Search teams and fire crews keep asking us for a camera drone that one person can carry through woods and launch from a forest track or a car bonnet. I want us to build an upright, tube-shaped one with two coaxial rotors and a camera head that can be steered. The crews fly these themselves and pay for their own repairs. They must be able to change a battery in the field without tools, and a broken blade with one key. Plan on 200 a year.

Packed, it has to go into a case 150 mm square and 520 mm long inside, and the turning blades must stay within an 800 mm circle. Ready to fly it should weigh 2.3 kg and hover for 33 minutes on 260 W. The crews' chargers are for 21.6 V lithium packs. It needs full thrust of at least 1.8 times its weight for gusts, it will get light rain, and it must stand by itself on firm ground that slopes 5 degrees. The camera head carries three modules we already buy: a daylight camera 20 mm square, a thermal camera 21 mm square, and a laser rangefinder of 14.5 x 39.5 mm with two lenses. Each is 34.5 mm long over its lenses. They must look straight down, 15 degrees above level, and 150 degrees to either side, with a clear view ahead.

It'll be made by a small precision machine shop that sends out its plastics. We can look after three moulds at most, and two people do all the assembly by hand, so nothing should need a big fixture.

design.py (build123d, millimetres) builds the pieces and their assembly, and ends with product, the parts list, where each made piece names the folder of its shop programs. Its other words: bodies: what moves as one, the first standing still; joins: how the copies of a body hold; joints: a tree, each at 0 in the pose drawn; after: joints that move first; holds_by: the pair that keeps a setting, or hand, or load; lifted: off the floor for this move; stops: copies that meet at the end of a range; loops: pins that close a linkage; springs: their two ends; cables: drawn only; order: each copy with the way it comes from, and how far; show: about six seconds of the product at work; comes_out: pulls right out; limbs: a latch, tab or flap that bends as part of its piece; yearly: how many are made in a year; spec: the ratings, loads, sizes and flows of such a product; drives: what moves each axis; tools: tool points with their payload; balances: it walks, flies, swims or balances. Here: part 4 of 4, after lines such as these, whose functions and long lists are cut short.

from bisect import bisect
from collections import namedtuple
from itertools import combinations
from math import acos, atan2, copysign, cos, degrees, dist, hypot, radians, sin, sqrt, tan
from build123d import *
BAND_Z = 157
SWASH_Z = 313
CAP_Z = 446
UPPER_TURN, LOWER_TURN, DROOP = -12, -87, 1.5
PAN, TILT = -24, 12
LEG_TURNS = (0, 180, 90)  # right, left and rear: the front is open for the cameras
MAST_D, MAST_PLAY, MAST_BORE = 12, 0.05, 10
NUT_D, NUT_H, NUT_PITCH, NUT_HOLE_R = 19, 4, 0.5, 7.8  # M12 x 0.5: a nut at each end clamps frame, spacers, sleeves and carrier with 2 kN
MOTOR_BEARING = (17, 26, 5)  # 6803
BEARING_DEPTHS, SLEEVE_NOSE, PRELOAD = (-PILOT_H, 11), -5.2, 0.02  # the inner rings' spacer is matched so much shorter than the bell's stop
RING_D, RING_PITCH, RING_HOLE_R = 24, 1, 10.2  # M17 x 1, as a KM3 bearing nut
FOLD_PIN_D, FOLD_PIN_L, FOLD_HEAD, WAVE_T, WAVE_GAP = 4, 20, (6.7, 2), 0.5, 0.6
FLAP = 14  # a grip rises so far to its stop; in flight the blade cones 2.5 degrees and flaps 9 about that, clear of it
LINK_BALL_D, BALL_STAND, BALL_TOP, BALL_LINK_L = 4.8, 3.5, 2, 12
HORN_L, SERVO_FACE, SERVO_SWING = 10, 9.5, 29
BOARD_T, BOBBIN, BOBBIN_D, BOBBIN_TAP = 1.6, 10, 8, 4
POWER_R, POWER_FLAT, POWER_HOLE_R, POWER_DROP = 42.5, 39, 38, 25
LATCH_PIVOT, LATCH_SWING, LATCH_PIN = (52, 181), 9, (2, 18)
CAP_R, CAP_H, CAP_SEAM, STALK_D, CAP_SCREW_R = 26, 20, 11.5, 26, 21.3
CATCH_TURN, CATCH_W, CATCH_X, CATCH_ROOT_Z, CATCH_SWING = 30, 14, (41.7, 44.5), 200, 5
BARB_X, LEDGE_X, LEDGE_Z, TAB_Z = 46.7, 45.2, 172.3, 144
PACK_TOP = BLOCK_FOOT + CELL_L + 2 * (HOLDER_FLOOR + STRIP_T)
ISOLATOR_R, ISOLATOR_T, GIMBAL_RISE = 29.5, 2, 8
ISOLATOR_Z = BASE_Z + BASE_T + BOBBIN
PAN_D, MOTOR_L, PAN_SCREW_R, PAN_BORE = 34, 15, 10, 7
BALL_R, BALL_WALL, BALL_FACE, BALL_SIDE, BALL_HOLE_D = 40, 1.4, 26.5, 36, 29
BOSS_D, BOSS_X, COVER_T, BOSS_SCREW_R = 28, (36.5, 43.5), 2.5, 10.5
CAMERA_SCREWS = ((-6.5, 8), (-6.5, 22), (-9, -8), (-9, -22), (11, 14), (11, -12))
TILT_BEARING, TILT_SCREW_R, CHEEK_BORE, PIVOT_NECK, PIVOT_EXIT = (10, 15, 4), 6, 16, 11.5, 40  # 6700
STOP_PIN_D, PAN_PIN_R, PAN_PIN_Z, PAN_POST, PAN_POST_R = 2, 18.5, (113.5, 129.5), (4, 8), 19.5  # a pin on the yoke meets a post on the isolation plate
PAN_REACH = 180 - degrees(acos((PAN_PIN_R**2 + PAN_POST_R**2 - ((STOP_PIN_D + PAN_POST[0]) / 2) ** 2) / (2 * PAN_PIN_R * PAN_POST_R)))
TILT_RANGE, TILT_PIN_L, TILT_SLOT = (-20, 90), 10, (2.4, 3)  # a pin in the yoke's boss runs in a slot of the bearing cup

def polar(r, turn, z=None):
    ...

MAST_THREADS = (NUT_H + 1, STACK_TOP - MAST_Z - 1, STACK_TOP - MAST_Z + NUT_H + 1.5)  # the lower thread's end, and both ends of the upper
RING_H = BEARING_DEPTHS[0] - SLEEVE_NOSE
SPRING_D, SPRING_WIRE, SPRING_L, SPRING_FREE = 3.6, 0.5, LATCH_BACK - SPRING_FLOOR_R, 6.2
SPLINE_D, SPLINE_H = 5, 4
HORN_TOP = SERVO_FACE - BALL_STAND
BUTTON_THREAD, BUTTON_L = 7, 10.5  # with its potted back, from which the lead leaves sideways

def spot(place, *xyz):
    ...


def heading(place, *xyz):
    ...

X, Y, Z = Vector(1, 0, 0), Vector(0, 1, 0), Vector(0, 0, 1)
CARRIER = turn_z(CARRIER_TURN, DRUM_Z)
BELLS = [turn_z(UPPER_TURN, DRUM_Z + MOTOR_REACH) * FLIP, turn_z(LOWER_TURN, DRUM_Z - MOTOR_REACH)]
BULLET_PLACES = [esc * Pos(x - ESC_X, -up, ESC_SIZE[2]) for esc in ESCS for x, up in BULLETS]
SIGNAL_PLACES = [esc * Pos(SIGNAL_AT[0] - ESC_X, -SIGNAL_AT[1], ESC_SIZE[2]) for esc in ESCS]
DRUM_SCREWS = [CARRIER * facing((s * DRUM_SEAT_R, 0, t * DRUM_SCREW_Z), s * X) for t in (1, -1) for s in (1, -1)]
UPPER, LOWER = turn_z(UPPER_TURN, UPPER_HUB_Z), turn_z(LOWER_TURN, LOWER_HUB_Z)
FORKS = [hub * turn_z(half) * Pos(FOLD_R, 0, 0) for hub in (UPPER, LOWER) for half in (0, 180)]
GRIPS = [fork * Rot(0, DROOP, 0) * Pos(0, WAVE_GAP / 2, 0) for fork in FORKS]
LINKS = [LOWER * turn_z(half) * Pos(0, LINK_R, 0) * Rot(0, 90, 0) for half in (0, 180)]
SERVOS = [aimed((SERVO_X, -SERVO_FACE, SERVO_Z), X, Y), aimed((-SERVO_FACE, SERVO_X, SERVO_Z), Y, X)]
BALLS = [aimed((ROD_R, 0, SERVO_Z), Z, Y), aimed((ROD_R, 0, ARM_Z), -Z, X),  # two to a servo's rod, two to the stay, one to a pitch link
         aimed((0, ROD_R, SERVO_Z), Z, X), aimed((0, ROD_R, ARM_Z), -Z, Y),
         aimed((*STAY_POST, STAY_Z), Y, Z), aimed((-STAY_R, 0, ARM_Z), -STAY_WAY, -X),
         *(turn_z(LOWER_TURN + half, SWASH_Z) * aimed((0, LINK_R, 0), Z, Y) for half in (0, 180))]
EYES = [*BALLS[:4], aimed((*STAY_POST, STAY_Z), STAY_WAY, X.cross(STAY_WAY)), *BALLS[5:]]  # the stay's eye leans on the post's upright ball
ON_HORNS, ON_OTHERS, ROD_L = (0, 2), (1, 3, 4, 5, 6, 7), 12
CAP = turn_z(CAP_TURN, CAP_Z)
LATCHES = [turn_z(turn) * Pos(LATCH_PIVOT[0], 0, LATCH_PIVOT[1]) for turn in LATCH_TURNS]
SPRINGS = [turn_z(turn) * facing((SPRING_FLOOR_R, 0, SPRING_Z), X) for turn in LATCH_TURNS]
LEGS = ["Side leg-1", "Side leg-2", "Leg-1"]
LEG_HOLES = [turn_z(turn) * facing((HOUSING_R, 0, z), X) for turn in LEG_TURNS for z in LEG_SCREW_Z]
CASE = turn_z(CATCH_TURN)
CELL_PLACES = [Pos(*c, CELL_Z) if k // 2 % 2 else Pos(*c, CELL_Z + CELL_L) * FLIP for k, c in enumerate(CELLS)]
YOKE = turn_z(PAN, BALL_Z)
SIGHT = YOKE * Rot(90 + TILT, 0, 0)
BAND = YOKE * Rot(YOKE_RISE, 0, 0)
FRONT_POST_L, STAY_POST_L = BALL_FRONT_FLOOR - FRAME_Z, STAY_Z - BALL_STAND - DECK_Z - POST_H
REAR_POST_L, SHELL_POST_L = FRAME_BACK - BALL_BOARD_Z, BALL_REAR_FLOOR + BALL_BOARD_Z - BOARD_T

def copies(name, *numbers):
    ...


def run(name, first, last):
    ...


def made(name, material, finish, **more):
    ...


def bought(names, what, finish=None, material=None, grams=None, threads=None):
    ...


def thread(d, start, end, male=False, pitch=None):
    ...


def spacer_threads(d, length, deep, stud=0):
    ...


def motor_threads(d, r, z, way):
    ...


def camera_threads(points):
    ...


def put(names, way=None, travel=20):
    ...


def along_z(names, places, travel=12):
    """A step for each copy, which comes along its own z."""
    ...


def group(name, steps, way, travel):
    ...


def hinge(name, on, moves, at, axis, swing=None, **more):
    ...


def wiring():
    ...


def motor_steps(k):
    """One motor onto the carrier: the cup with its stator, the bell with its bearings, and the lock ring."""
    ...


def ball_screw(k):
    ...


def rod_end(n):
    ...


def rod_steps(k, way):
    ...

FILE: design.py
def blade_steps(k):
    n, out, side = k + 1, heading(GRIPS[k], 1, 0, 0), Vector(heading(FORKS[k], 0, 1, 0))
    blade_name = f"Upper blade-{n}" if k < 2 else f"Lower blade-{n - 2}"
    steps = [put(f"Grip-{n}"), put(blade_name, out, 25), put(f"Blade bolt-{n}", heading(GRIPS[k], 0, 0, 1), 12),
             *group(f"bush {n}", [put(f"Fold bush-{2 * n - 1}"), put(f"Wave washer-{n}", side, 7)], -side, 7), put(f"Fold bush-{2 * n}", side, 7)]
    return [*group(f"blade {n}", steps, heading(FORKS[k], 1, 0, 0), 25), put(f"Fold screw-{n}", -side, 30)]


def order():
    sight, across = Vector(heading(SIGHT, 0, 0, 1)), Vector(heading(YOKE, 1, 0, 0))
    span, normal = Vector(heading(LOWER, 1, 0, 0)), Vector(heading(CARRIER, 0, 1, 0))
    swash = [put("Swash seat-1"), put(["Swash ball-1", "Swash race-1"], Z),
             *group("cup", [put("Swash cup-1"), put(["Swash bearing inner ring-1", "Swash bearing outer ring-1"], -Z)], Z, 12)]
    tube = [put("Body tube-1"), put(run("Dock insert", 1, 2), -Z), put("Power button-1", -Y), put("Button nut-1", Y, 12)]
    head = [put("Drum carrier-1"), *motor_steps(0), *motor_steps(1),
            put("Speed controller-1", normal), put("Speed controller-2", -normal), put(run("Controller screw", 1, 2), normal), put(run("Controller screw", 3, 4), -normal),
            *group("seat", [put("Hub seat-1"), *(put([f"Pitch bearing inner ring-{n}", f"Pitch bearing outer ring-{n}"], s * span, 8) for n, s in ((1, 1), (2, -1)))], -Z, 10),
            put(run("Seat screw", 1, 4), -Z), put("Lower hub-1", -Z), put("Pitch pin-1", span, 50), put("Pitch pin-2", -span, 50),
            put("Pin set screw-1", heading(LOWER, 0, 1, 0), 12), put("Pin set screw-2", heading(LOWER, 0, -1, 0), 12)]
    cap = [put("Cap base-1"), put(run("Cap insert", 1, 3), Z, 8), put("Insert M3-5", heading(CAP, 1, 0, 0), 20), put("Satellite receiver-1", Z), put("Cap lid-1", Z), put(run("Cap screw", 1, 3), Z)]
    cells = [step for n, place in enumerate(CELL_PLACES, 1) for step in group(f"cell {n}", [put(f"Cell-{n}"), put(f"Cell ring-{n}", heading(place, 0, 0, 1), 5)], Z, 80)]
    ends = [step for n in (1, 2) for step in group(f"end {n}", [put(f"End link-{n}"), put(f"Pack terminal-{n}", Z, 5)], Z, 10)]  # soldered away from the cells
    battery = [put("Cell holder-1"), put(run("Square link", 1, 3), Z), *cells, put(["Square link-4", "Corner link-1"], Z), *ends, put("Cell holder-2", Z), put("Protection board-1", Z),
               put("Battery case-1", Z, 100), put("Battery floor-1", -Z)]
    front = [put("Front shell-1"), put(["Daylight window-1", "Thermal window-1", "Laser window-1", "Receiver window-1"], sight, 10), put(run("Front post", 1, 3), -sight, 25)]
    ball = [put("Camera frame-1"), put("Frame grommet-1", sight, 8), put(["Tilt motor base-1", "Tilt motor rotor-1"], across), put(run("Cheek screw", 1, 4), -across, 8),
            put("Tilt bearing cup-1", -across), put(run("Cheek screw", 5, 7), -across), put(["Tilt bearing inner ring-1", "Tilt bearing outer ring-1"], -across),
            put(run("Rear post", 1, 2), -sight), put(run("Camera screw", 7, 8), sight), put(["Daylight camera-1", "Thermal camera-1", "Rangefinder-1"], sight, 40),
            put(run("Camera screw", 1, 6), -sight), put("Video module-1", -sight), *group("front", front, sight, 45), put(run("Shell screw", 1, 3), -sight),
            put("Ball board-1", -sight), put(run("Shell post", 1, 2), -sight), put("Rear shell-1", -sight, 40), put(run("Rear screw", 1, 2), -sight)]
    gimbal = [put("Isolation plate-1"), put("Cable bush-1", Z, 8), put(["Pan motor base-1", "Pan motor rotor-1"], -Z), put(run("Pan motor screw", 1, 4), Z),
              put("Stop post-1", -Z), put("Stop screw-1", Z), put(run("Bobbin", 5, 8), -Z), put(run("Gimbal board spacer", 1, 4), Z),
              put("Gimbal board-1", Z), put(run("Board screw", 5, 8), Z), put("Base plate-1", -Z), put(run("Bobbin screw", 1, 4), -Z)]
    payload = [put("Lower housing-1"), *along_z(run("Housing insert", 1, 6), LEG_HOLES), put(run("Housing insert", 7, 10), -Z), put(run("Foam pad", 1, 4), Z),
               put(run("Dock insert", 3, 4), Z), put("Dock plug-1", Z), put(run("Dock screw", 3, 4), Z),
               *group("mount", gimbal, -Z, 30), put(run("Base screw", 1, 4), -Z),
               *group("yoke", [put("Yoke-1"), put(run("Yoke insert", 1, 4), -across, 8), put("Pan stop pin-1", Z, 8)], -Z, 15), put(run("Yoke screw", 1, 4), -Z),
               *group("ball", ball, heading(YOKE, 0, -0.6, -0.8), 70), put("Tilt stop pin-1", -across, 12),
               *group("pivot", [put("Tilt pivot-1"), put("Pivot bush-1", heading(BAND, 0, 1, 0), 6), put("Pivot sleeve-1", across, 8)], -across, 20),
               put(run("Pivot screw", 1, 4), -across), put("Boss cover-1", across), put(run("Cover screw", 1, 4), across)]
    for k, turn in enumerate(LEG_TURNS):
        out = polar(1, turn, 0)
        payload += [put(LEGS[k], out, 30), put(f"Leg block-{k + 1}", out), put(copies("Leg screw", 2 * k + 1, 2 * k + 2), out)]
    steps = [put("Servo frame-1"), put(run("Deck grommet", 1, 2), Z, 8), put("Mast-1", Z, 30), put("Locating screw-1", X, 8), put("Locating screw-2", Y, 8), put("Mast nut-1", -Z, 8),
             put(run("Bobbin", 1, 4), -Z), put(run("Deck screw", 1, 4), Z)]
    for k, servo in enumerate(SERVOS):
        n, out = k + 1, Vector(heading(servo, 0, 0, 1))
        steps += [put([f"Servo case-{n}", f"Servo output-{n}"], Z), put(copies("Servo screw", 2 * k + 1, 2 * k + 2), -out, 8), put(f"Servo horn-{n}", out, 5), put(f"Horn screw-{n}", out, 6)]
    steps += [put("Stay post-1", Z), put("Lower mast spacer-1", Z, 170), *group("swashplate", swash, Z, 160), *rod_steps(0, X + Y), *rod_steps(1, X + Y), *rod_steps(2, -X)]
    for k in (0, 1):
        steps += group(f"link {k + 1}", [put(f"Link rod-{k + 4}"), put(rod_end(k + 7), -Z, 8), put(f"Pitch link-{k + 1}", Z, 8), put(f"Link bush-{k + 1}", heading(LINKS[k], 0, 0, 1), 6)],
                       heading(BALLS[k + 6], 0, 0, 1), 12)
    steps += [*along_z(map(ball_screw, range(len(BALLS))), BALLS, 11), put("Upper mast spacer-1", Z, 140),
              put("Radio-1", X + Y + Z, 20), put(run("Radio screw", 1, 2), Z, 8), put("Antenna-1", Z, 30),
              *group("cover", [put("Shoulder cover-1"), put(run("Insert M3", 1, 4), -Z, 8)], Z, 190),
              *group("head", head, Z, 130), put("Locating screw-3", normal, 8), put("Locating screw-4", -normal, 8), put("Mast nut-2", Z, 35),
              put("Link screw-1", -span, 12), put("Link screw-2", span, 12),
              # The leads are fed tail first through the slot and down the mast, whose foot is still open, and then plugged to the controllers.
              *along_z(run("Bullet plug", 1, 4), BULLET_PLACES, 8), *along_z(run("Signal plug", 1, 2), SIGNAL_PLACES, 8),
              put("Lower drum ring-1", Z, 95), put("Upper drum ring-1", Z, 75), *along_z(run("Drum screw", 1, 4), DRUM_SCREWS),
              put("Upper hub-1", Z, 40), put(run("Hub screw", 1, 4), Z, 35), *group("cap", cap, Z, 12), put("Cap set screw-1", heading(CAP, 1, 0, 0), 20),
              # Each board takes the leads from the mast in the open, before it is raised to its place; the tube goes over them last.
              put("Flight board-1", -Z), put(run("Flight board screw", 1, 4), -Z), put(run("Power board spacer", 1, 4), -Z),
              *group("power", [put("Power board-1"), put("Battery plug-1", -Z)], -Z, 10), put(run("Board screw", 1, 4), -Z),
              *group("tube", tube, -Z, 70), put(run("Tie sleeve", 1, 4), -Z, 120), put(run("Tie screw", 1, 4), -Z, 120), put("Dock socket-1", -Z), put(run("Dock screw", 1, 2), -Z),
              *group("battery", battery, -Z, 90), *group("payload", payload, -Z, 20)]
    for k, latch in enumerate(LATCHES):
        out = heading(latch, 1, 0, 0)
        steps += [put(f"Latch spring-{k + 1}", out, 10), {**put(f"Latch-{k + 1}"), "turn": {"at": spot(latch, 0, 0, 0), "axis": heading(latch, 0, -1, 0), "angle": LATCH_SWING - 1}, "from": out, "travel": 12},
                  put(f"Latch pin-{k + 1}", heading(latch, 0, 1, 0), 22)]
    return steps + [step for k in range(4) for step in blade_steps(k)]


HARD, PLAIN, SHEET, NYLON = "aluminium 7075-T6", "aluminium 6061-T6", "aluminium 5052-H32", "PA12"
BRIGHT, DARK, BLACK = "aluminium", "#15171b anodised", "#15171b paint"
BODY_GREY, DRUM_GREY, CAP_GREY = "#434752 paint", "#5a5964 paint", "#31333b paint"
MOTOR_NAME = "frameless outrunner motor 7706, 24 slots and 28 poles, 150 rpm/V, 22 V 370 W"
SERVO_NAME = "servo 23 x 12 x 26, metal gears 270:1, 7.4 V 1.5 A, 0.8 N m"
PAN_NAME = "hollow-shaft gimbal motor 34 x 15 with magnetic encoder, 12 V 1 A, 0.1 N m"
TILT_NAME = "gimbal motor 28 x 15 with 5 V magnetic encoder, 12 V 0.8 A, 0.07 N m"
ROD_END_NAME = "rod end, 4.8 ball link M2"
ball_parts = lambda *numbers: copies("Link ball", *numbers) + [ball_screw(n - 1) for n in numbers]
PAN_ENDS, TILT_ENDS = [round(s * PAN_REACH - PAN, 1) for s in (-1, 1)], [end - TILT for end in TILT_RANGE]

product = {
    "name": "Coaxial tube drone with sensor ball",
    "yearly": 200,
    "pieces": {
        **made("Mast", "stainless steel 304", "stainless steel",
               threads=[thread(MAST_D, (0, 0, a), (0, 0, b), True, NUT_PITCH) for a, b in ((0, MAST_THREADS[0]), MAST_THREADS[1:])]),
        **made("Mast nut", HARD, BRIGHT, threads=[thread(MAST_D, (0, 0, 0), (0, 0, NUT_H), False, NUT_PITCH)]),
        **{k: v for name in ("Servo frame", "Drum carrier", "Stator cup", "Bearing spacer", "Lower mast spacer", "Upper mast spacer") for k, v in made(name, PLAIN, BRIGHT).items()},
        **made("Motor sleeve", HARD, BRIGHT, threads=[thread(MOTOR_BEARING[0], (0, 0, SLEEVE_NOSE), (0, 0, BEARING_DEPTHS[0]), True, RING_PITCH)]),
        **made("Lock ring", PLAIN, BRIGHT, threads=[thread(MOTOR_BEARING[0], (0, 0, 0), (0, 0, RING_H), False, RING_PITCH)]),
        **{k: v for name in ("Upper hub", "Lower hub", "Hub seat", "Swash seat", "Swash cup", "Pitch link") for k, v in made(name, HARD, BRIGHT).items()},
        **made("Grip", HARD, DARK),
        **{k: v for name in ("Bell", "Front shell", "Rear shell", "Tilt bearing cup", "Tilt pivot", "Boss cover") for k, v in made(name, PLAIN, DARK).items()},
        **{k: v for name in ("Upper blade", "Lower blade") for k, v in made(name, "PA6-GF30", "#34363a plastic").items()},
        **{k: v for name in ("Shoulder cover", "Body tube", "Lower housing", "Latch") for k, v in made(name, NYLON, BODY_GREY).items()},
        **made("Cap base", NYLON, CAP_GREY), **made("Cap lid", NYLON, CAP_GREY),
        **{k: v for name in ("Upper drum ring", "Lower drum ring") for k, v in made(name, NYLON, DRUM_GREY).items()},
        **made("Yoke", NYLON, BLACK), **{k: v for name in ("Cell holder", "Battery case", "Battery floor") for k, v in made(name, NYLON, "grey plastic").items()},
        **made("Leg", SHEET, BRIGHT), **made("Leg block", SHEET, BODY_GREY), **made("Base plate", SHEET, DARK),
        **made("Isolation plate", SHEET, BRIGHT), **made("Camera frame", SHEET, BRIGHT),
        **{k: v for name in ("Square link", "Corner link", "End link") for k, v in made(name, "copper", "copper").items()},
        **made("Latch spring", "stainless steel 304", "stainless steel"),
        **{k: v for name in ("Flight board", "Power board", "Gimbal board", "Ball board") for k, v in made(name, "FR4", "green plastic").items()},
        **made("Side leg", SHEET, BRIGHT),
        **bought("Stator", MOTOR_NAME, "copper", "electrical steel M270-35A", 85), **bought("Magnet ring", MOTOR_NAME, "steel", "steel", 44),
        **bought("Speed controller", "brushless speed controller 6S 40 A with heat sink, sockets and settable current and speed limits", "#2a3f8f anodised", "aluminium", 14),
        **bought("Bullet plug", "sleeved bullet plug 2 mm, 25 A", "brass", "brass"), **bought("Signal plug", "keyed wire-to-board plug, two ways, 1 mm pitch", "white plastic", "PA6"),
        **bought("Motor bearing inner ring, Motor bearing outer ring", "BEARING 6803"),
        **bought("Pitch bearing inner ring, Pitch bearing outer ring", "flanged ball bearing F695ZZ 5 x 13 x 4", "steel", "steel"),
        **bought("Pitch pin", "hardened pivot pin 5 g6 x 12 with a flat and a puller thread", "steel", "steel"), **bought("Link bush", "polymer plain bearing 3 x 4.5 x 3", "grey plastic", "PA6"),
        **bought("Swash bearing inner ring, Swash bearing outer ring", "ball bearing 6705ZZ 25 x 32 x 4", "steel", "steel", 3.5),
        **bought("Tilt bearing inner ring, Tilt bearing outer ring", "ball bearing 6700ZZ 10 x 15 x 4", "steel", "steel", 1),
        **bought("Swash ball, Swash race", "spherical plain bearing GE12C", "steel", "steel"),
        **bought("Link ball", ROD_END_NAME, "steel", "steel"),
        **bought("Ball link", ROD_END_NAME, "black plastic", "PA6-GF30", threads=[thread(2, (BALL_LINK_L, 0, 0), (BALL_LINK_L - 6.6, 0, 0))]),
        **bought("Link rod", f"ROD M2x{ROD_L}"),
        **bought("Servo case", SERVO_NAME, "#8c1f1f anodised", "aluminium", 19),
        **bought("Servo output", SERVO_NAME, "steel", "steel", 1, [thread(2.5, (0, 0, SPLINE_H), (0, 0, SPLINE_H - 4.5))]),
        **bought("Servo horn", "servo horn 10 mm with 25-tooth spline", BRIGHT, "aluminium", threads=[thread(2, (HORN_L, 0, HORN_TOP), (HORN_L, 0, HORN_TOP - 3))]),
        **bought("Fold screw", "low-head shoulder screw 4 x 20, M3", "stainless steel", "stainless steel", threads=[thread(3, (0, 0, -FOLD_PIN_L), (0, 0, -FOLD_PIN_L - 4), True)]),
        **bought("Link screw", "low-head shoulder screw 3 x 4, M2", "stainless steel", "stainless steel", threads=[thread(2, (0, 0, -4), (0, 0, -9), True)]),
        **bought("Wave washer", "wave spring washer 5.6 x 8, 1.1 high when free, 60 N at 0.6", "steel", "spring steel"),
        **bought("Fold bush", "flanged polymer plain bearing 4 x 5.5 x 6", "grey plastic", "PA6"), **bought("Tie sleeve", "flanged compression limiter for M3, 5 x 8", BRIGHT, "aluminium"),
        **bought("Latch pin", "hinge pin 2 x 18 for plastics, knurled at its trailing end", "stainless steel", "stainless steel"),
        **bought("Pan stop pin", "ISO2338 2x16"), **bought("Tilt stop pin", "ISO2338 2x10"),
        **bought("Dock socket", "ten-way pad connector with ears, 2.54 pitch, 2 A a contact, 10,000 matings", "black plastic", "PA6", 1.4),
        **bought("Dock plug", "ten-way spring-pin connector with ears, 2.54 pitch, 2 A a contact, 10,000 matings", "black plastic", "PA6", 1.8),
        **bought("Deck grommet", "cable grommet for a 9 hole in 3 sheet", "black rubber", "rubber EPDM"), **bought("Frame grommet", "oval cable grommet 12 x 7 for 2 sheet", "black rubber", "rubber EPDM"),
        **bought("Cable bush", "nylon shoulder sleeve for a 10 hole", "black plastic", "PA6"), **bought("Pivot bush", "nylon sleeve 3.8 x 5 x 2", "black plastic", "PA6"),
        **bought("Pivot sleeve", "nylon sleeve 5.6 x 7 x 10", "black plastic", "PA6"),
        **bought("Foam pad", "self-adhesive pad of firm polyurethane foam 18 x 8 x 4", "black rubber", "foam"),
        **bought("Cell ring", "self-adhesive insulating ring 20 x 11", "#5c6b52 plastic", "PET"), **bought("Pack terminal", "tinned solder post 4 x 6", "brass", "brass"),
        **bought("Radio screw, Cap screw, Cheek screw, Shell screw, Stop screw", "ISO4762 M2x5", "blackened steel"), **bought("Rear screw", "ISO4762 M2x4", "blackened steel"),
        **bought("Controller screw, Servo screw, Dock screw", "ISO4762 M2x6"),
        **bought("Drum screw, Horn ball screw", "ISO4762 M2x8", "blackened steel"), **bought("Ball screw", "ISO4762 M2x10"), **bought("Yoke screw", "ISO4762 M2.5x8"),
        **bought("Locating screw", "ISO4762 M3x4"), **bought("Cup screw", "ISO4762 M3x8"), **bought("Tie screw", "ISO4762 M3x20"), **bought("Hub screw", "ISO4762 M3x30"),
        **bought("Horn screw", "ISO7380 M2.5x5"), **bought("Pan motor screw", "ISO7380 M2.5x6"), **bought("Leg screw", "ISO7380 M2.5x8", "blackened steel"),
        **bought("Flight board screw", "ISO7380 M3x5"), **bought("Board screw", "ISO7380 M3x6"), **bought("Seat screw", "ISO7380 M3x10"), **bought("Blade bolt", "ISO7380 M3x10", "blackened steel"),
        **bought("Camera screw", "ISO10642 M2x5"), **bought("Pivot screw", "ISO10642 M2x6", "blackened steel"), **bought("Cover screw", "ISO10642 M2x12", "blackened steel"),
        **bought("Base screw", "ISO10642 M2.5x6", "blackened steel"), **bought("Bobbin screw", "ISO10642 M3x6", "blackened steel"), **bought("Deck screw", "ISO10642 M3x6"),
        **bought("Cap set screw", "ISO4026 M3x6"), **bought("Pin set screw", "ISO4026 M3x10"),
        **bought("Insert M3", "INSERT M3x4"), **bought("Housing insert", "INSERT M2.5x4"), **bought("Yoke insert, Dock insert", "INSERT M2x4"), **bought("Cap insert", "INSERT M2x3"),
        **bought("Stay post", "hex spacer M2 x 12, male and female", "brass", "brass", threads=spacer_threads(2, STAY_POST_L, 6, 3)),
        **bought("Front post", "hex spacer M2 x 35, male and female", BRIGHT, "aluminium", threads=spacer_threads(2, FRONT_POST_L, 5, 3)),
        **bought("Rear post", "hex spacer M2 x 9, female", BRIGHT, "aluminium", threads=spacer_threads(2, REAR_POST_L, REAR_POST_L / 2)),
        **bought("Shell post", "hex spacer M2 x 5, male and female", BRIGHT, "aluminium", threads=spacer_threads(2, SHELL_POST_L, 3.5, 4)),
        **bought("Stop post", "round spacer M2 x 8, female", "brass", "brass", threads=spacer_threads(2, PAN_POST[1], 4)),
        **bought("Power board spacer", "hex spacer M3 x 25, male and female", BRIGHT, "aluminium", threads=spacer_threads(3, POWER_DROP, 6, 4)),
        **bought("Gimbal board spacer", "hex spacer M3 x 8, male and female", BRIGHT, "aluminium", threads=spacer_threads(3, GIMBAL_RISE, 5.5, 5)),
        **bought("Bobbin", "anti-vibration bobbin 8 x 10 with two M3 inserts", "#3a78c2 rubber", "silicone", 1.4, spacer_threads(3, BOBBIN, BOBBIN_TAP)),
        **bought("Cell", "lithium-ion cell 21700, 3.6 V 4 Ah 35 A", "#5d8f7b plastic", "steel", 68),
        **bought("Protection board", "battery protection board 6S 60 A with balancer, thermistor and blade socket", "green plastic", "FR4", 22),
        **bought("Battery plug", "blade battery plug, two poles, 60 A", "yellow plastic", "brass", 3),
        **bought("Power button", "short momentary push-button switch with leads, 12 mm, 36 V 2 A", "stainless steel", "stainless steel", 7, [thread(12, (0, 0, 0), (0, 0, -BUTTON_THREAD), True, 0.75)]),
        **bought("Button nut", "panel nut M12 x 0.75", "nickel", "brass", threads=[thread(12, (0, 0, 0), (0, 0, 2), False, 0.75)]),
        **bought("Radio", "video and data radio 2.4 GHz, 12 V 3 W", BRIGHT, "aluminium", 12), **bought("Antenna", "stub antenna 2.4 GHz with coaxial lead", "black plastic", "ABS", 2),
        **bought("Satellite receiver", "GNSS receiver with patch antenna and compass, 5 V 0.3 W", "#c9b48a plastic", "FR4", 12),
        **bought("Pan motor base", PAN_NAME, DARK, "aluminium", 24, motor_threads(2.5, PAN_SCREW_R, 0, 1)),
        **bought("Pan motor rotor", PAN_NAME, DARK, "aluminium", 18, motor_threads(2.5, PAN_SCREW_R, MOTOR_L, -1)),
        **bought("Tilt motor base", TILT_NAME, DARK, "aluminium", 16, motor_threads(2, TILT_SCREW_R, 0, 1)),
        **bought("Tilt motor rotor", TILT_NAME, DARK, "aluminium", 12, motor_threads(2, BOSS_SCREW_R, MOTOR_L, -1)),
        **bought("Daylight camera", "daylight camera module 1080p with lens, 5 V 1 W", "black plastic", "aluminium", 20, camera_threads(CAMERA_SCREWS[:2])),
        **bought("Thermal camera", "thermal camera core 640 x 512 with lens, 5 V 1 W", "black plastic", "aluminium", 26, camera_threads(CAMERA_SCREWS[2:4])),
        **bought("Rangefinder", "laser rangefinder module 905 nm, 5 V 1 W", "black plastic", "aluminium", 16, camera_threads(CAMERA_SCREWS[4:])),
        **bought("Video module", "video encoder module with inertial sensor and heat sink, 12 V 2 W", BRIGHT, "aluminium", 9),
        **bought("Daylight window", "coated glass window 17 x 1.5", "#6a2f9c paint", "glass"), **bought("Thermal window", "germanium window 20 x 1.5", "#b9854f paint", "glass", 2.5),
        **bought("Laser window", "coated glass window 11 x 1.5", "#1f3a8c paint", "glass"), **bought("Receiver window", "coated glass window 13 x 1.5", "#2b2d3a paint", "glass"),
    },
    "bodies": {
        "frame": ["Servo frame-1"],
        "upper rotor": ["Bell-1", "Magnet ring-1", "Upper hub-1", *run("Motor bearing outer ring", 1, 2), *run("Hub screw", 1, 4),
                        *run("Fold screw", 1, 2), *run("Wave washer", 1, 2), *run("Fold bush", 1, 4)],
        "lower rotor": ["Bell-2", "Magnet ring-2", "Hub seat-1", *run("Motor bearing outer ring", 3, 4), *run("Seat screw", 1, 4), *run("Pitch bearing outer ring", 1, 2)],
        "lower hub": ["Lower hub-1", *run("Pitch bearing inner ring", 1, 2), *run("Pitch pin", 1, 2), *run("Pin set screw", 1, 2), *run("Link screw", 1, 2),
                      *run("Fold screw", 3, 4), *run("Wave washer", 3, 4), *run("Fold bush", 5, 8)],
        **{f"blade {n}": [f"Grip-{n}", f"Blade bolt-{n}", f"Upper blade-{n}" if n < 3 else f"Lower blade-{n - 2}"] for n in (1, 2, 3, 4)},
        "swash seat": ["Swash seat-1", "Swash race-1", "Swash bearing inner ring-1", *ball_parts(2, 4, 6)],
        "swash cup": ["Swash cup-1", "Swash bearing outer ring-1", *ball_parts(7, 8)],
        **{f"horn {n}": [f"Servo horn-{n}", f"Servo output-{n}", f"Horn screw-{n}", *ball_parts(2 * n - 1)] for n in (1, 2)},
        **{name: [f"Link rod-{n}", *copies("Ball link", 2 * n - 1, 2 * n)] for n, name in enumerate(("rod 1", "rod 2", "stay"), 1)},
        **{f"link {n}": [f"Pitch link-{n}", f"Link bush-{n}", f"Link rod-{n + 3}", f"Ball link-{n + 6}"] for n in (1, 2)},
        **{f"latch {n}": [f"Latch-{n}"] for n in (1, 2)},
        "battery": [*run("Cell holder", 1, 2), *run("Cell", 1, 12), *run("Cell ring", 1, 12), *run("Square link", 1, 4), "Corner link-1", *run("End link", 1, 2), *run("Pack terminal", 1, 2),
                    "Protection board-1", "Battery case-1", "Battery floor-1"],
        "payload": ["Lower housing-1", "Base plate-1", "Isolation plate-1", "Cable bush-1", "Gimbal board-1", "Pan motor base-1", *LEGS, *run("Leg block", 1, 3), *run("Leg screw", 1, 6),
                    *run("Housing insert", 1, 10), *run("Foam pad", 1, 4), *run("Bobbin", 5, 8), *run("Board screw", 5, 8), "Stop post-1", "Stop screw-1",
                    "Dock plug-1", *run("Dock insert", 3, 4), *run("Dock screw", 3, 4),
                    *(c for name in ("Base screw", "Bobbin screw", "Gimbal board spacer", "Pan motor screw") for c in run(name, 1, 4))],

        "yoke": ["Yoke-1", "Pan motor rotor-1", "Tilt motor rotor-1", "Boss cover-1", "Tilt pivot-1", "Pivot bush-1", "Pivot sleeve-1", "Tilt bearing inner ring-1", "Pan stop pin-1", "Tilt stop pin-1",
                 *(c for name in ("Yoke screw", "Cover screw", "Pivot screw", "Yoke insert") for c in run(name, 1, 4))],
        "ball": [*(name + "-1" for name in ("Camera frame", "Frame grommet", "Front shell", "Rear shell", "Tilt motor base", "Tilt bearing cup", "Tilt bearing outer ring", "Daylight camera", "Thermal camera",
                                            "Rangefinder", "Video module", "Ball board", "Daylight window", "Thermal window", "Laser window", "Receiver window")),
                 *run("Cheek screw", 1, 7), *run("Camera screw", 1, 8), *run("Shell screw", 1, 3), *run("Front post", 1, 3), *run("Rear post", 1, 2), *run("Shell post", 1, 2), *run("Rear screw", 1, 2)],
    },
    "joins": [  # Every screw in metal, and each lock ring and mast nut, has medium threadlocker, which no join names
        *([a, b, how] for n in (1, 2) for a, b, how in (
            (f"Motor sleeve-{n}", f"Stator cup-{n}", "press"), (f"Stator-{n}", f"Stator cup-{n}", "glue"), (f"Magnet ring-{n}", f"Bell-{n}", "glue"),
            (f"Motor bearing outer ring-{2 * n - 1}", f"Bell-{n}", "glue"), (f"Motor bearing outer ring-{2 * n}", f"Bell-{n}", "glue"),
            (f"Link bush-{n}", f"Pitch link-{n}", "press"), (f"Link rod-{n + 3}", f"Pitch link-{n}", "glue"),
            (f"Pitch bearing outer ring-{n}", "Hub seat-1", "press"), (f"Latch pin-{n}", "Body tube-1", "press"))),
        ["Swash race-1", "Swash seat-1", "glue"], ["Swash bearing inner ring-1", "Swash seat-1", "glue"], ["Swash bearing outer ring-1", "Swash cup-1", "glue"],
        ["Tilt bearing outer ring-1", "Tilt bearing cup-1", "press"], ["Mast-1", "Servo frame-1", "glue"], ["Pivot bush-1", "Tilt pivot-1", "glue"], ["Pivot sleeve-1", "Tilt pivot-1", "glue"],
        *([pad, "Lower housing-1", "glue"] for pad in run("Foam pad", 1, 4)), *([f"Cell ring-{n}", f"Cell-{n}", "glue"] for n in range(1, 13)),
        *([c, host, "press"] for names, host in ((run("Insert M3", 1, 4), "Shoulder cover-1"), (["Insert M3-5", *run("Cap insert", 1, 3)], "Cap base-1"),
                                                 (run("Housing insert", 1, 10), "Lower housing-1"), (run("Yoke insert", 1, 4), "Yoke-1"),
                                                 (run("Dock insert", 1, 2), "Body tube-1"), (run("Dock insert", 3, 4), "Lower housing-1")) for c in names),
        ["Battery floor-1", "Battery case-1", "glue"], ["Battery floor-1", "Cell holder-1", "glue"], ["Pan stop pin-1", "Yoke-1", "glue"], ["Tilt stop pin-1", "Yoke-1", "glue"],
        *([f"{name} window-1", "Front shell-1", "glue"] for name in ("Daylight", "Thermal", "Laser", "Receiver")),
        ["Satellite receiver-1", "Cap base-1", "glue"], ["Antenna-1", "Servo frame-1", "glue"], ["Video module-1", "Camera frame-1", "glue"], ["Protection board-1", "Cell holder-2", "glue"],
        ["Battery plug-1", "Power board-1", "solder"], *([f"Pack terminal-{n}", other, "solder"] for n in (1, 2) for other in (f"End link-{n}", "Protection board-1")),
        # The copper links are laser-welded to the cells.
        *([link, cell, "weld"] for link, first, last in (("End link-1", 1, 2), ("Square link-1", 1, 4), ("Square link-4", 3, 6), ("Square link-2", 5, 8), ("Corner link-1", 7, 10),
                                                         ("Square link-3", 9, 12), ("End link-2", 11, 12)) for cell in run("Cell", first, last)),
    ],
    "joints": [
        hinge("upper rotor", "frame", "upper rotor", spot(BELLS[0], 0, 0, 9), Z), hinge("lower rotor", "frame", "lower rotor", spot(BELLS[1], 0, 0, 9), -Z),
        hinge("pitch", "lower rotor", "lower hub", spot(LOWER, 0, 0, 0), heading(LOWER, 1, 0, 0), (-10, 10)),
        # The lower blades come to rest on the body half a degree before the end of this range
        *(hinge(f"fold {k + 1}", "upper rotor" if k < 2 else "lower hub", f"blade {k + 1}", spot(fork, 0, 0, 0), heading(fork, 0, 1, 0), (-FLAP - DROOP, 90 - DROOP),
                holds_by=[f"Wave washer-{k + 1}", f"Grip-{k + 1}"]) for k, fork in enumerate(FORKS)),
        *(hinge(f"servo {k + 1}", "frame", f"horn {k + 1}", spot(servo, 0, 0, 0), heading(servo, 0, 0, 1), (-SERVO_SWING, SERVO_SWING)) for k, servo in enumerate(SERVOS)),
        # The controller keeps the two servos together within a cone of 10 degrees, not each way by itself
        {"name": "swash", "type": "ball", "on": "frame", "moves": "swash seat", "at": [0, 0, SWASH_Z], "axis": [0, 0, 1], "range": [-10, 10]},
        hinge("swash cup", "swash seat", "swash cup", (0, 0, SWASH_Z), -Z),
        *({"name": name, "type": "ball", "on": on, "moves": name, "at": spot(BALLS[k], 0, 0, 0), "axis": heading(EYES[k], 1, 0, 0)}
          for name, on, k in (("rod 1", "horn 1", 0), ("rod 2", "horn 2", 2), ("stay", "frame", 4))),
        *(hinge(f"link {k + 1}", "lower hub", f"link {k + 1}", spot(link, 0, 0, 0), heading(link, 0, 0, 1)) for k, link in enumerate(LINKS)),
        *(hinge(f"latch {k + 1}", "frame", f"latch {k + 1}", spot(latch, 0, 0, 0), heading(latch, 0, -1, 0), (0, LATCH_SWING)) for k, latch in enumerate(LATCHES)),
        {"name": "payload", "type": "slide", "on": "frame", "moves": "payload", "at": [0, 0, BAND_Z + 5], "axis": [0, 0, -1], "range": [0, 100], "comes_out": True, "lifted": True,
         "after": {"latch 1": LATCH_SWING, "latch 2": LATCH_SWING}, "holds_by": ["Latch-1", "Lower housing-1"]},
        {"name": "battery", "type": "slide", "on": "frame", "moves": "battery", "at": [0, 0, PACK_TOP - 5], "axis": [0, 0, -1], "range": [0, 90], "comes_out": True, "lifted": True,
         "after": {"latch 1": LATCH_SWING, "latch 2": LATCH_SWING, "payload": 100, "pack catch": CATCH_SWING}, "holds_by": ["Battery case-1", "Body tube-1"]},  # the case's catch hangs on the tube's ledge
        hinge("pan", "payload", "yoke", (0, 0, ISOLATOR_Z - 3), Z, PAN_ENDS),
        hinge("tilt", "yoke", "ball", spot(YOKE, 0, 0, 0), heading(YOKE, 1, 0, 0), TILT_ENDS),
    ],
    "loops": [{"type": "ball", "between": [a, b], "at": spot(BALLS[k], 0, 0, 0)} for a, b, k in (
        ("rod 1", "swash seat", 1), ("rod 2", "swash seat", 3), ("stay", "swash seat", 5), ("link 1", "swash cup", 6), ("link 2", "swash cup", 7))],
    "stops": [*({"joint": f"fold {n}", "at": -FLAP - DROOP, "between": [f"Grip-{n}", "Upper hub-1" if n < 3 else "Lower hub-1"]} for n in (1, 2, 3, 4)),
              *({"joint": f"latch {n}", "at": at, "between": [f"Latch-{n}", "Body tube-1"]} for n in (1, 2) for at in (0, LATCH_SWING)),
              *({"joint": "pan", "at": at, "between": ["Pan stop pin-1", "Stop post-1"]} for at in PAN_ENDS),
              *({"joint": "tilt", "at": at, "between": ["Tilt stop pin-1", "Tilt bearing cup-1"]} for at in TILT_ENDS)],
    "limbs": [{"name": "pack catch", "of": "Battery case-1", "box": [[CATCH_X[0] - 1, -CATCH_W, TAB_Z - 1], [BARB_X + 1, CATCH_W, CATCH_ROOT_Z - 1.5]],
               "at": spot(CASE, sum(CATCH_X) / 2, 0, CATCH_ROOT_Z - 1.5), "axis": heading(CASE, 0, 1, 0), "range": [0, CATCH_SWING]}],
    "springs": [{"copy": f"Latch spring-{k + 1}", "from": ["frame", spot(place, 0, 0, 0)], "to": [f"latch {k + 1}", spot(place, 0, 0, SPRING_L)]} for k, place in enumerate(SPRINGS)],
    "drives": [
        # Hover is at 1,810 rpm, 0.475 N m and 8 A a motor; full throttle gives 2,750 rpm, 1 N m and 55 N, twice the weight.
        *({"joint": name, "by": [f"Stator-{n}", f"Magnet ring-{n}"], "rated": 0.6, "peak": 1.05, "speed": 16500, "brake": False} for n, name in ((1, "upper rotor"), (2, "lower rotor"))),
        *({"joint": f"servo {n}", "by": [f"Servo case-{n}", f"Servo output-{n}"], "rated": 0.4, "peak": 0.8, "speed": 600, "brake": False} for n in (1, 2)),
        {"joint": "pan", "by": ["Pan motor base-1", "Pan motor rotor-1"], "rated": 0.07, "peak": 0.1, "speed": 90, "brake": False},
        {"joint": "tilt", "by": ["Tilt motor rotor-1", "Tilt motor base-1"], "rated": 0.04, "peak": 0.07, "speed": 90, "brake": False},
    ],
    "tools": [{"on": "Front shell-1", "at": spot(SIGHT, 0, 0, BALL_FACE), "payload_kg": 0}],
    "balances": True,
    # Rails: the pack gives 21.6 V (25.2 charged) and 8 Ah, through its 60 A protection board and the blade plug to the power board (three 20 A fuses, main switch, shunts).
    #   21.6 V, 2 x 17 A peak: both speed controllers, by 16 AWG PTFE pairs up the mast and bullet plugs; each drives its stator by three phase wires, and senses back-EMF.
    #     They are set to limit at 17 A and 2,750 rpm, so the pack gives 38 A at most, however full it is.
    #   7.4 V, 3 A: both servos (1.5 A stalled), through the flight board's sockets, with their pulse signals.
    #   5 V, 1 A: flight board (3.3 V for controller, inertial sensor and barometer), and from it the satellite receiver up the mast.
    #   12 V, 3 A: radio (through the flight board) and, on two of the dock's contacts each way, the gimbal board. Its two drivers feed the pan motor by its own lead,
    #     and the tilt motor by the bundle through the hollow axes, which also carries 12 V, the tilt angle, a serial pair and the video pair to the ball board.
    #   5 V, 2 A, made from 12 V on the ball board: both cameras, the rangefinder and the tilt encoder. That board passes on the tilt phases and the video module's 12 V.
    #   The power button works the on/off controller at the gates of the main switch: held for two seconds, it cuts every rail and so every drive. No brakes, no fans.
    "cables": wiring(),
    "order": order(),
    "show": [
        {"move": {"upper rotor": 360, "lower rotor": 360, "servo 1": 0, "servo 2": 0, "pan": 60, "tilt": -25}, "seconds": 1.5},
        {"move": {"upper rotor": 900, "lower rotor": 900, "servo 1": 24, "servo 2": 0, "pan": 90, "tilt": 30}, "seconds": 1.2, "steady": True},
        {"move": {"upper rotor": 1440, "lower rotor": 1440, "servo 1": 0, "servo 2": 24, "pan": 0, "tilt": 70}, "seconds": 1.2, "steady": True},
        {"move": {"upper rotor": 1980, "lower rotor": 1980, "servo 1": -18, "servo 2": -18, "pan": -90, "tilt": 30}, "seconds": 1.2, "steady": True},
        {"move": {"upper rotor": 2520, "lower rotor": 2520, "servo 1": 0, "servo 2": 0, "pan": 0, "tilt": 0}, "seconds": 1.4},
    ],
    "spec": {"size": [None, None, CAP_Z + CAP_H], "grams": 2300, "volts": 21.6, "watts": 260, "run_hours": 0.55},
}
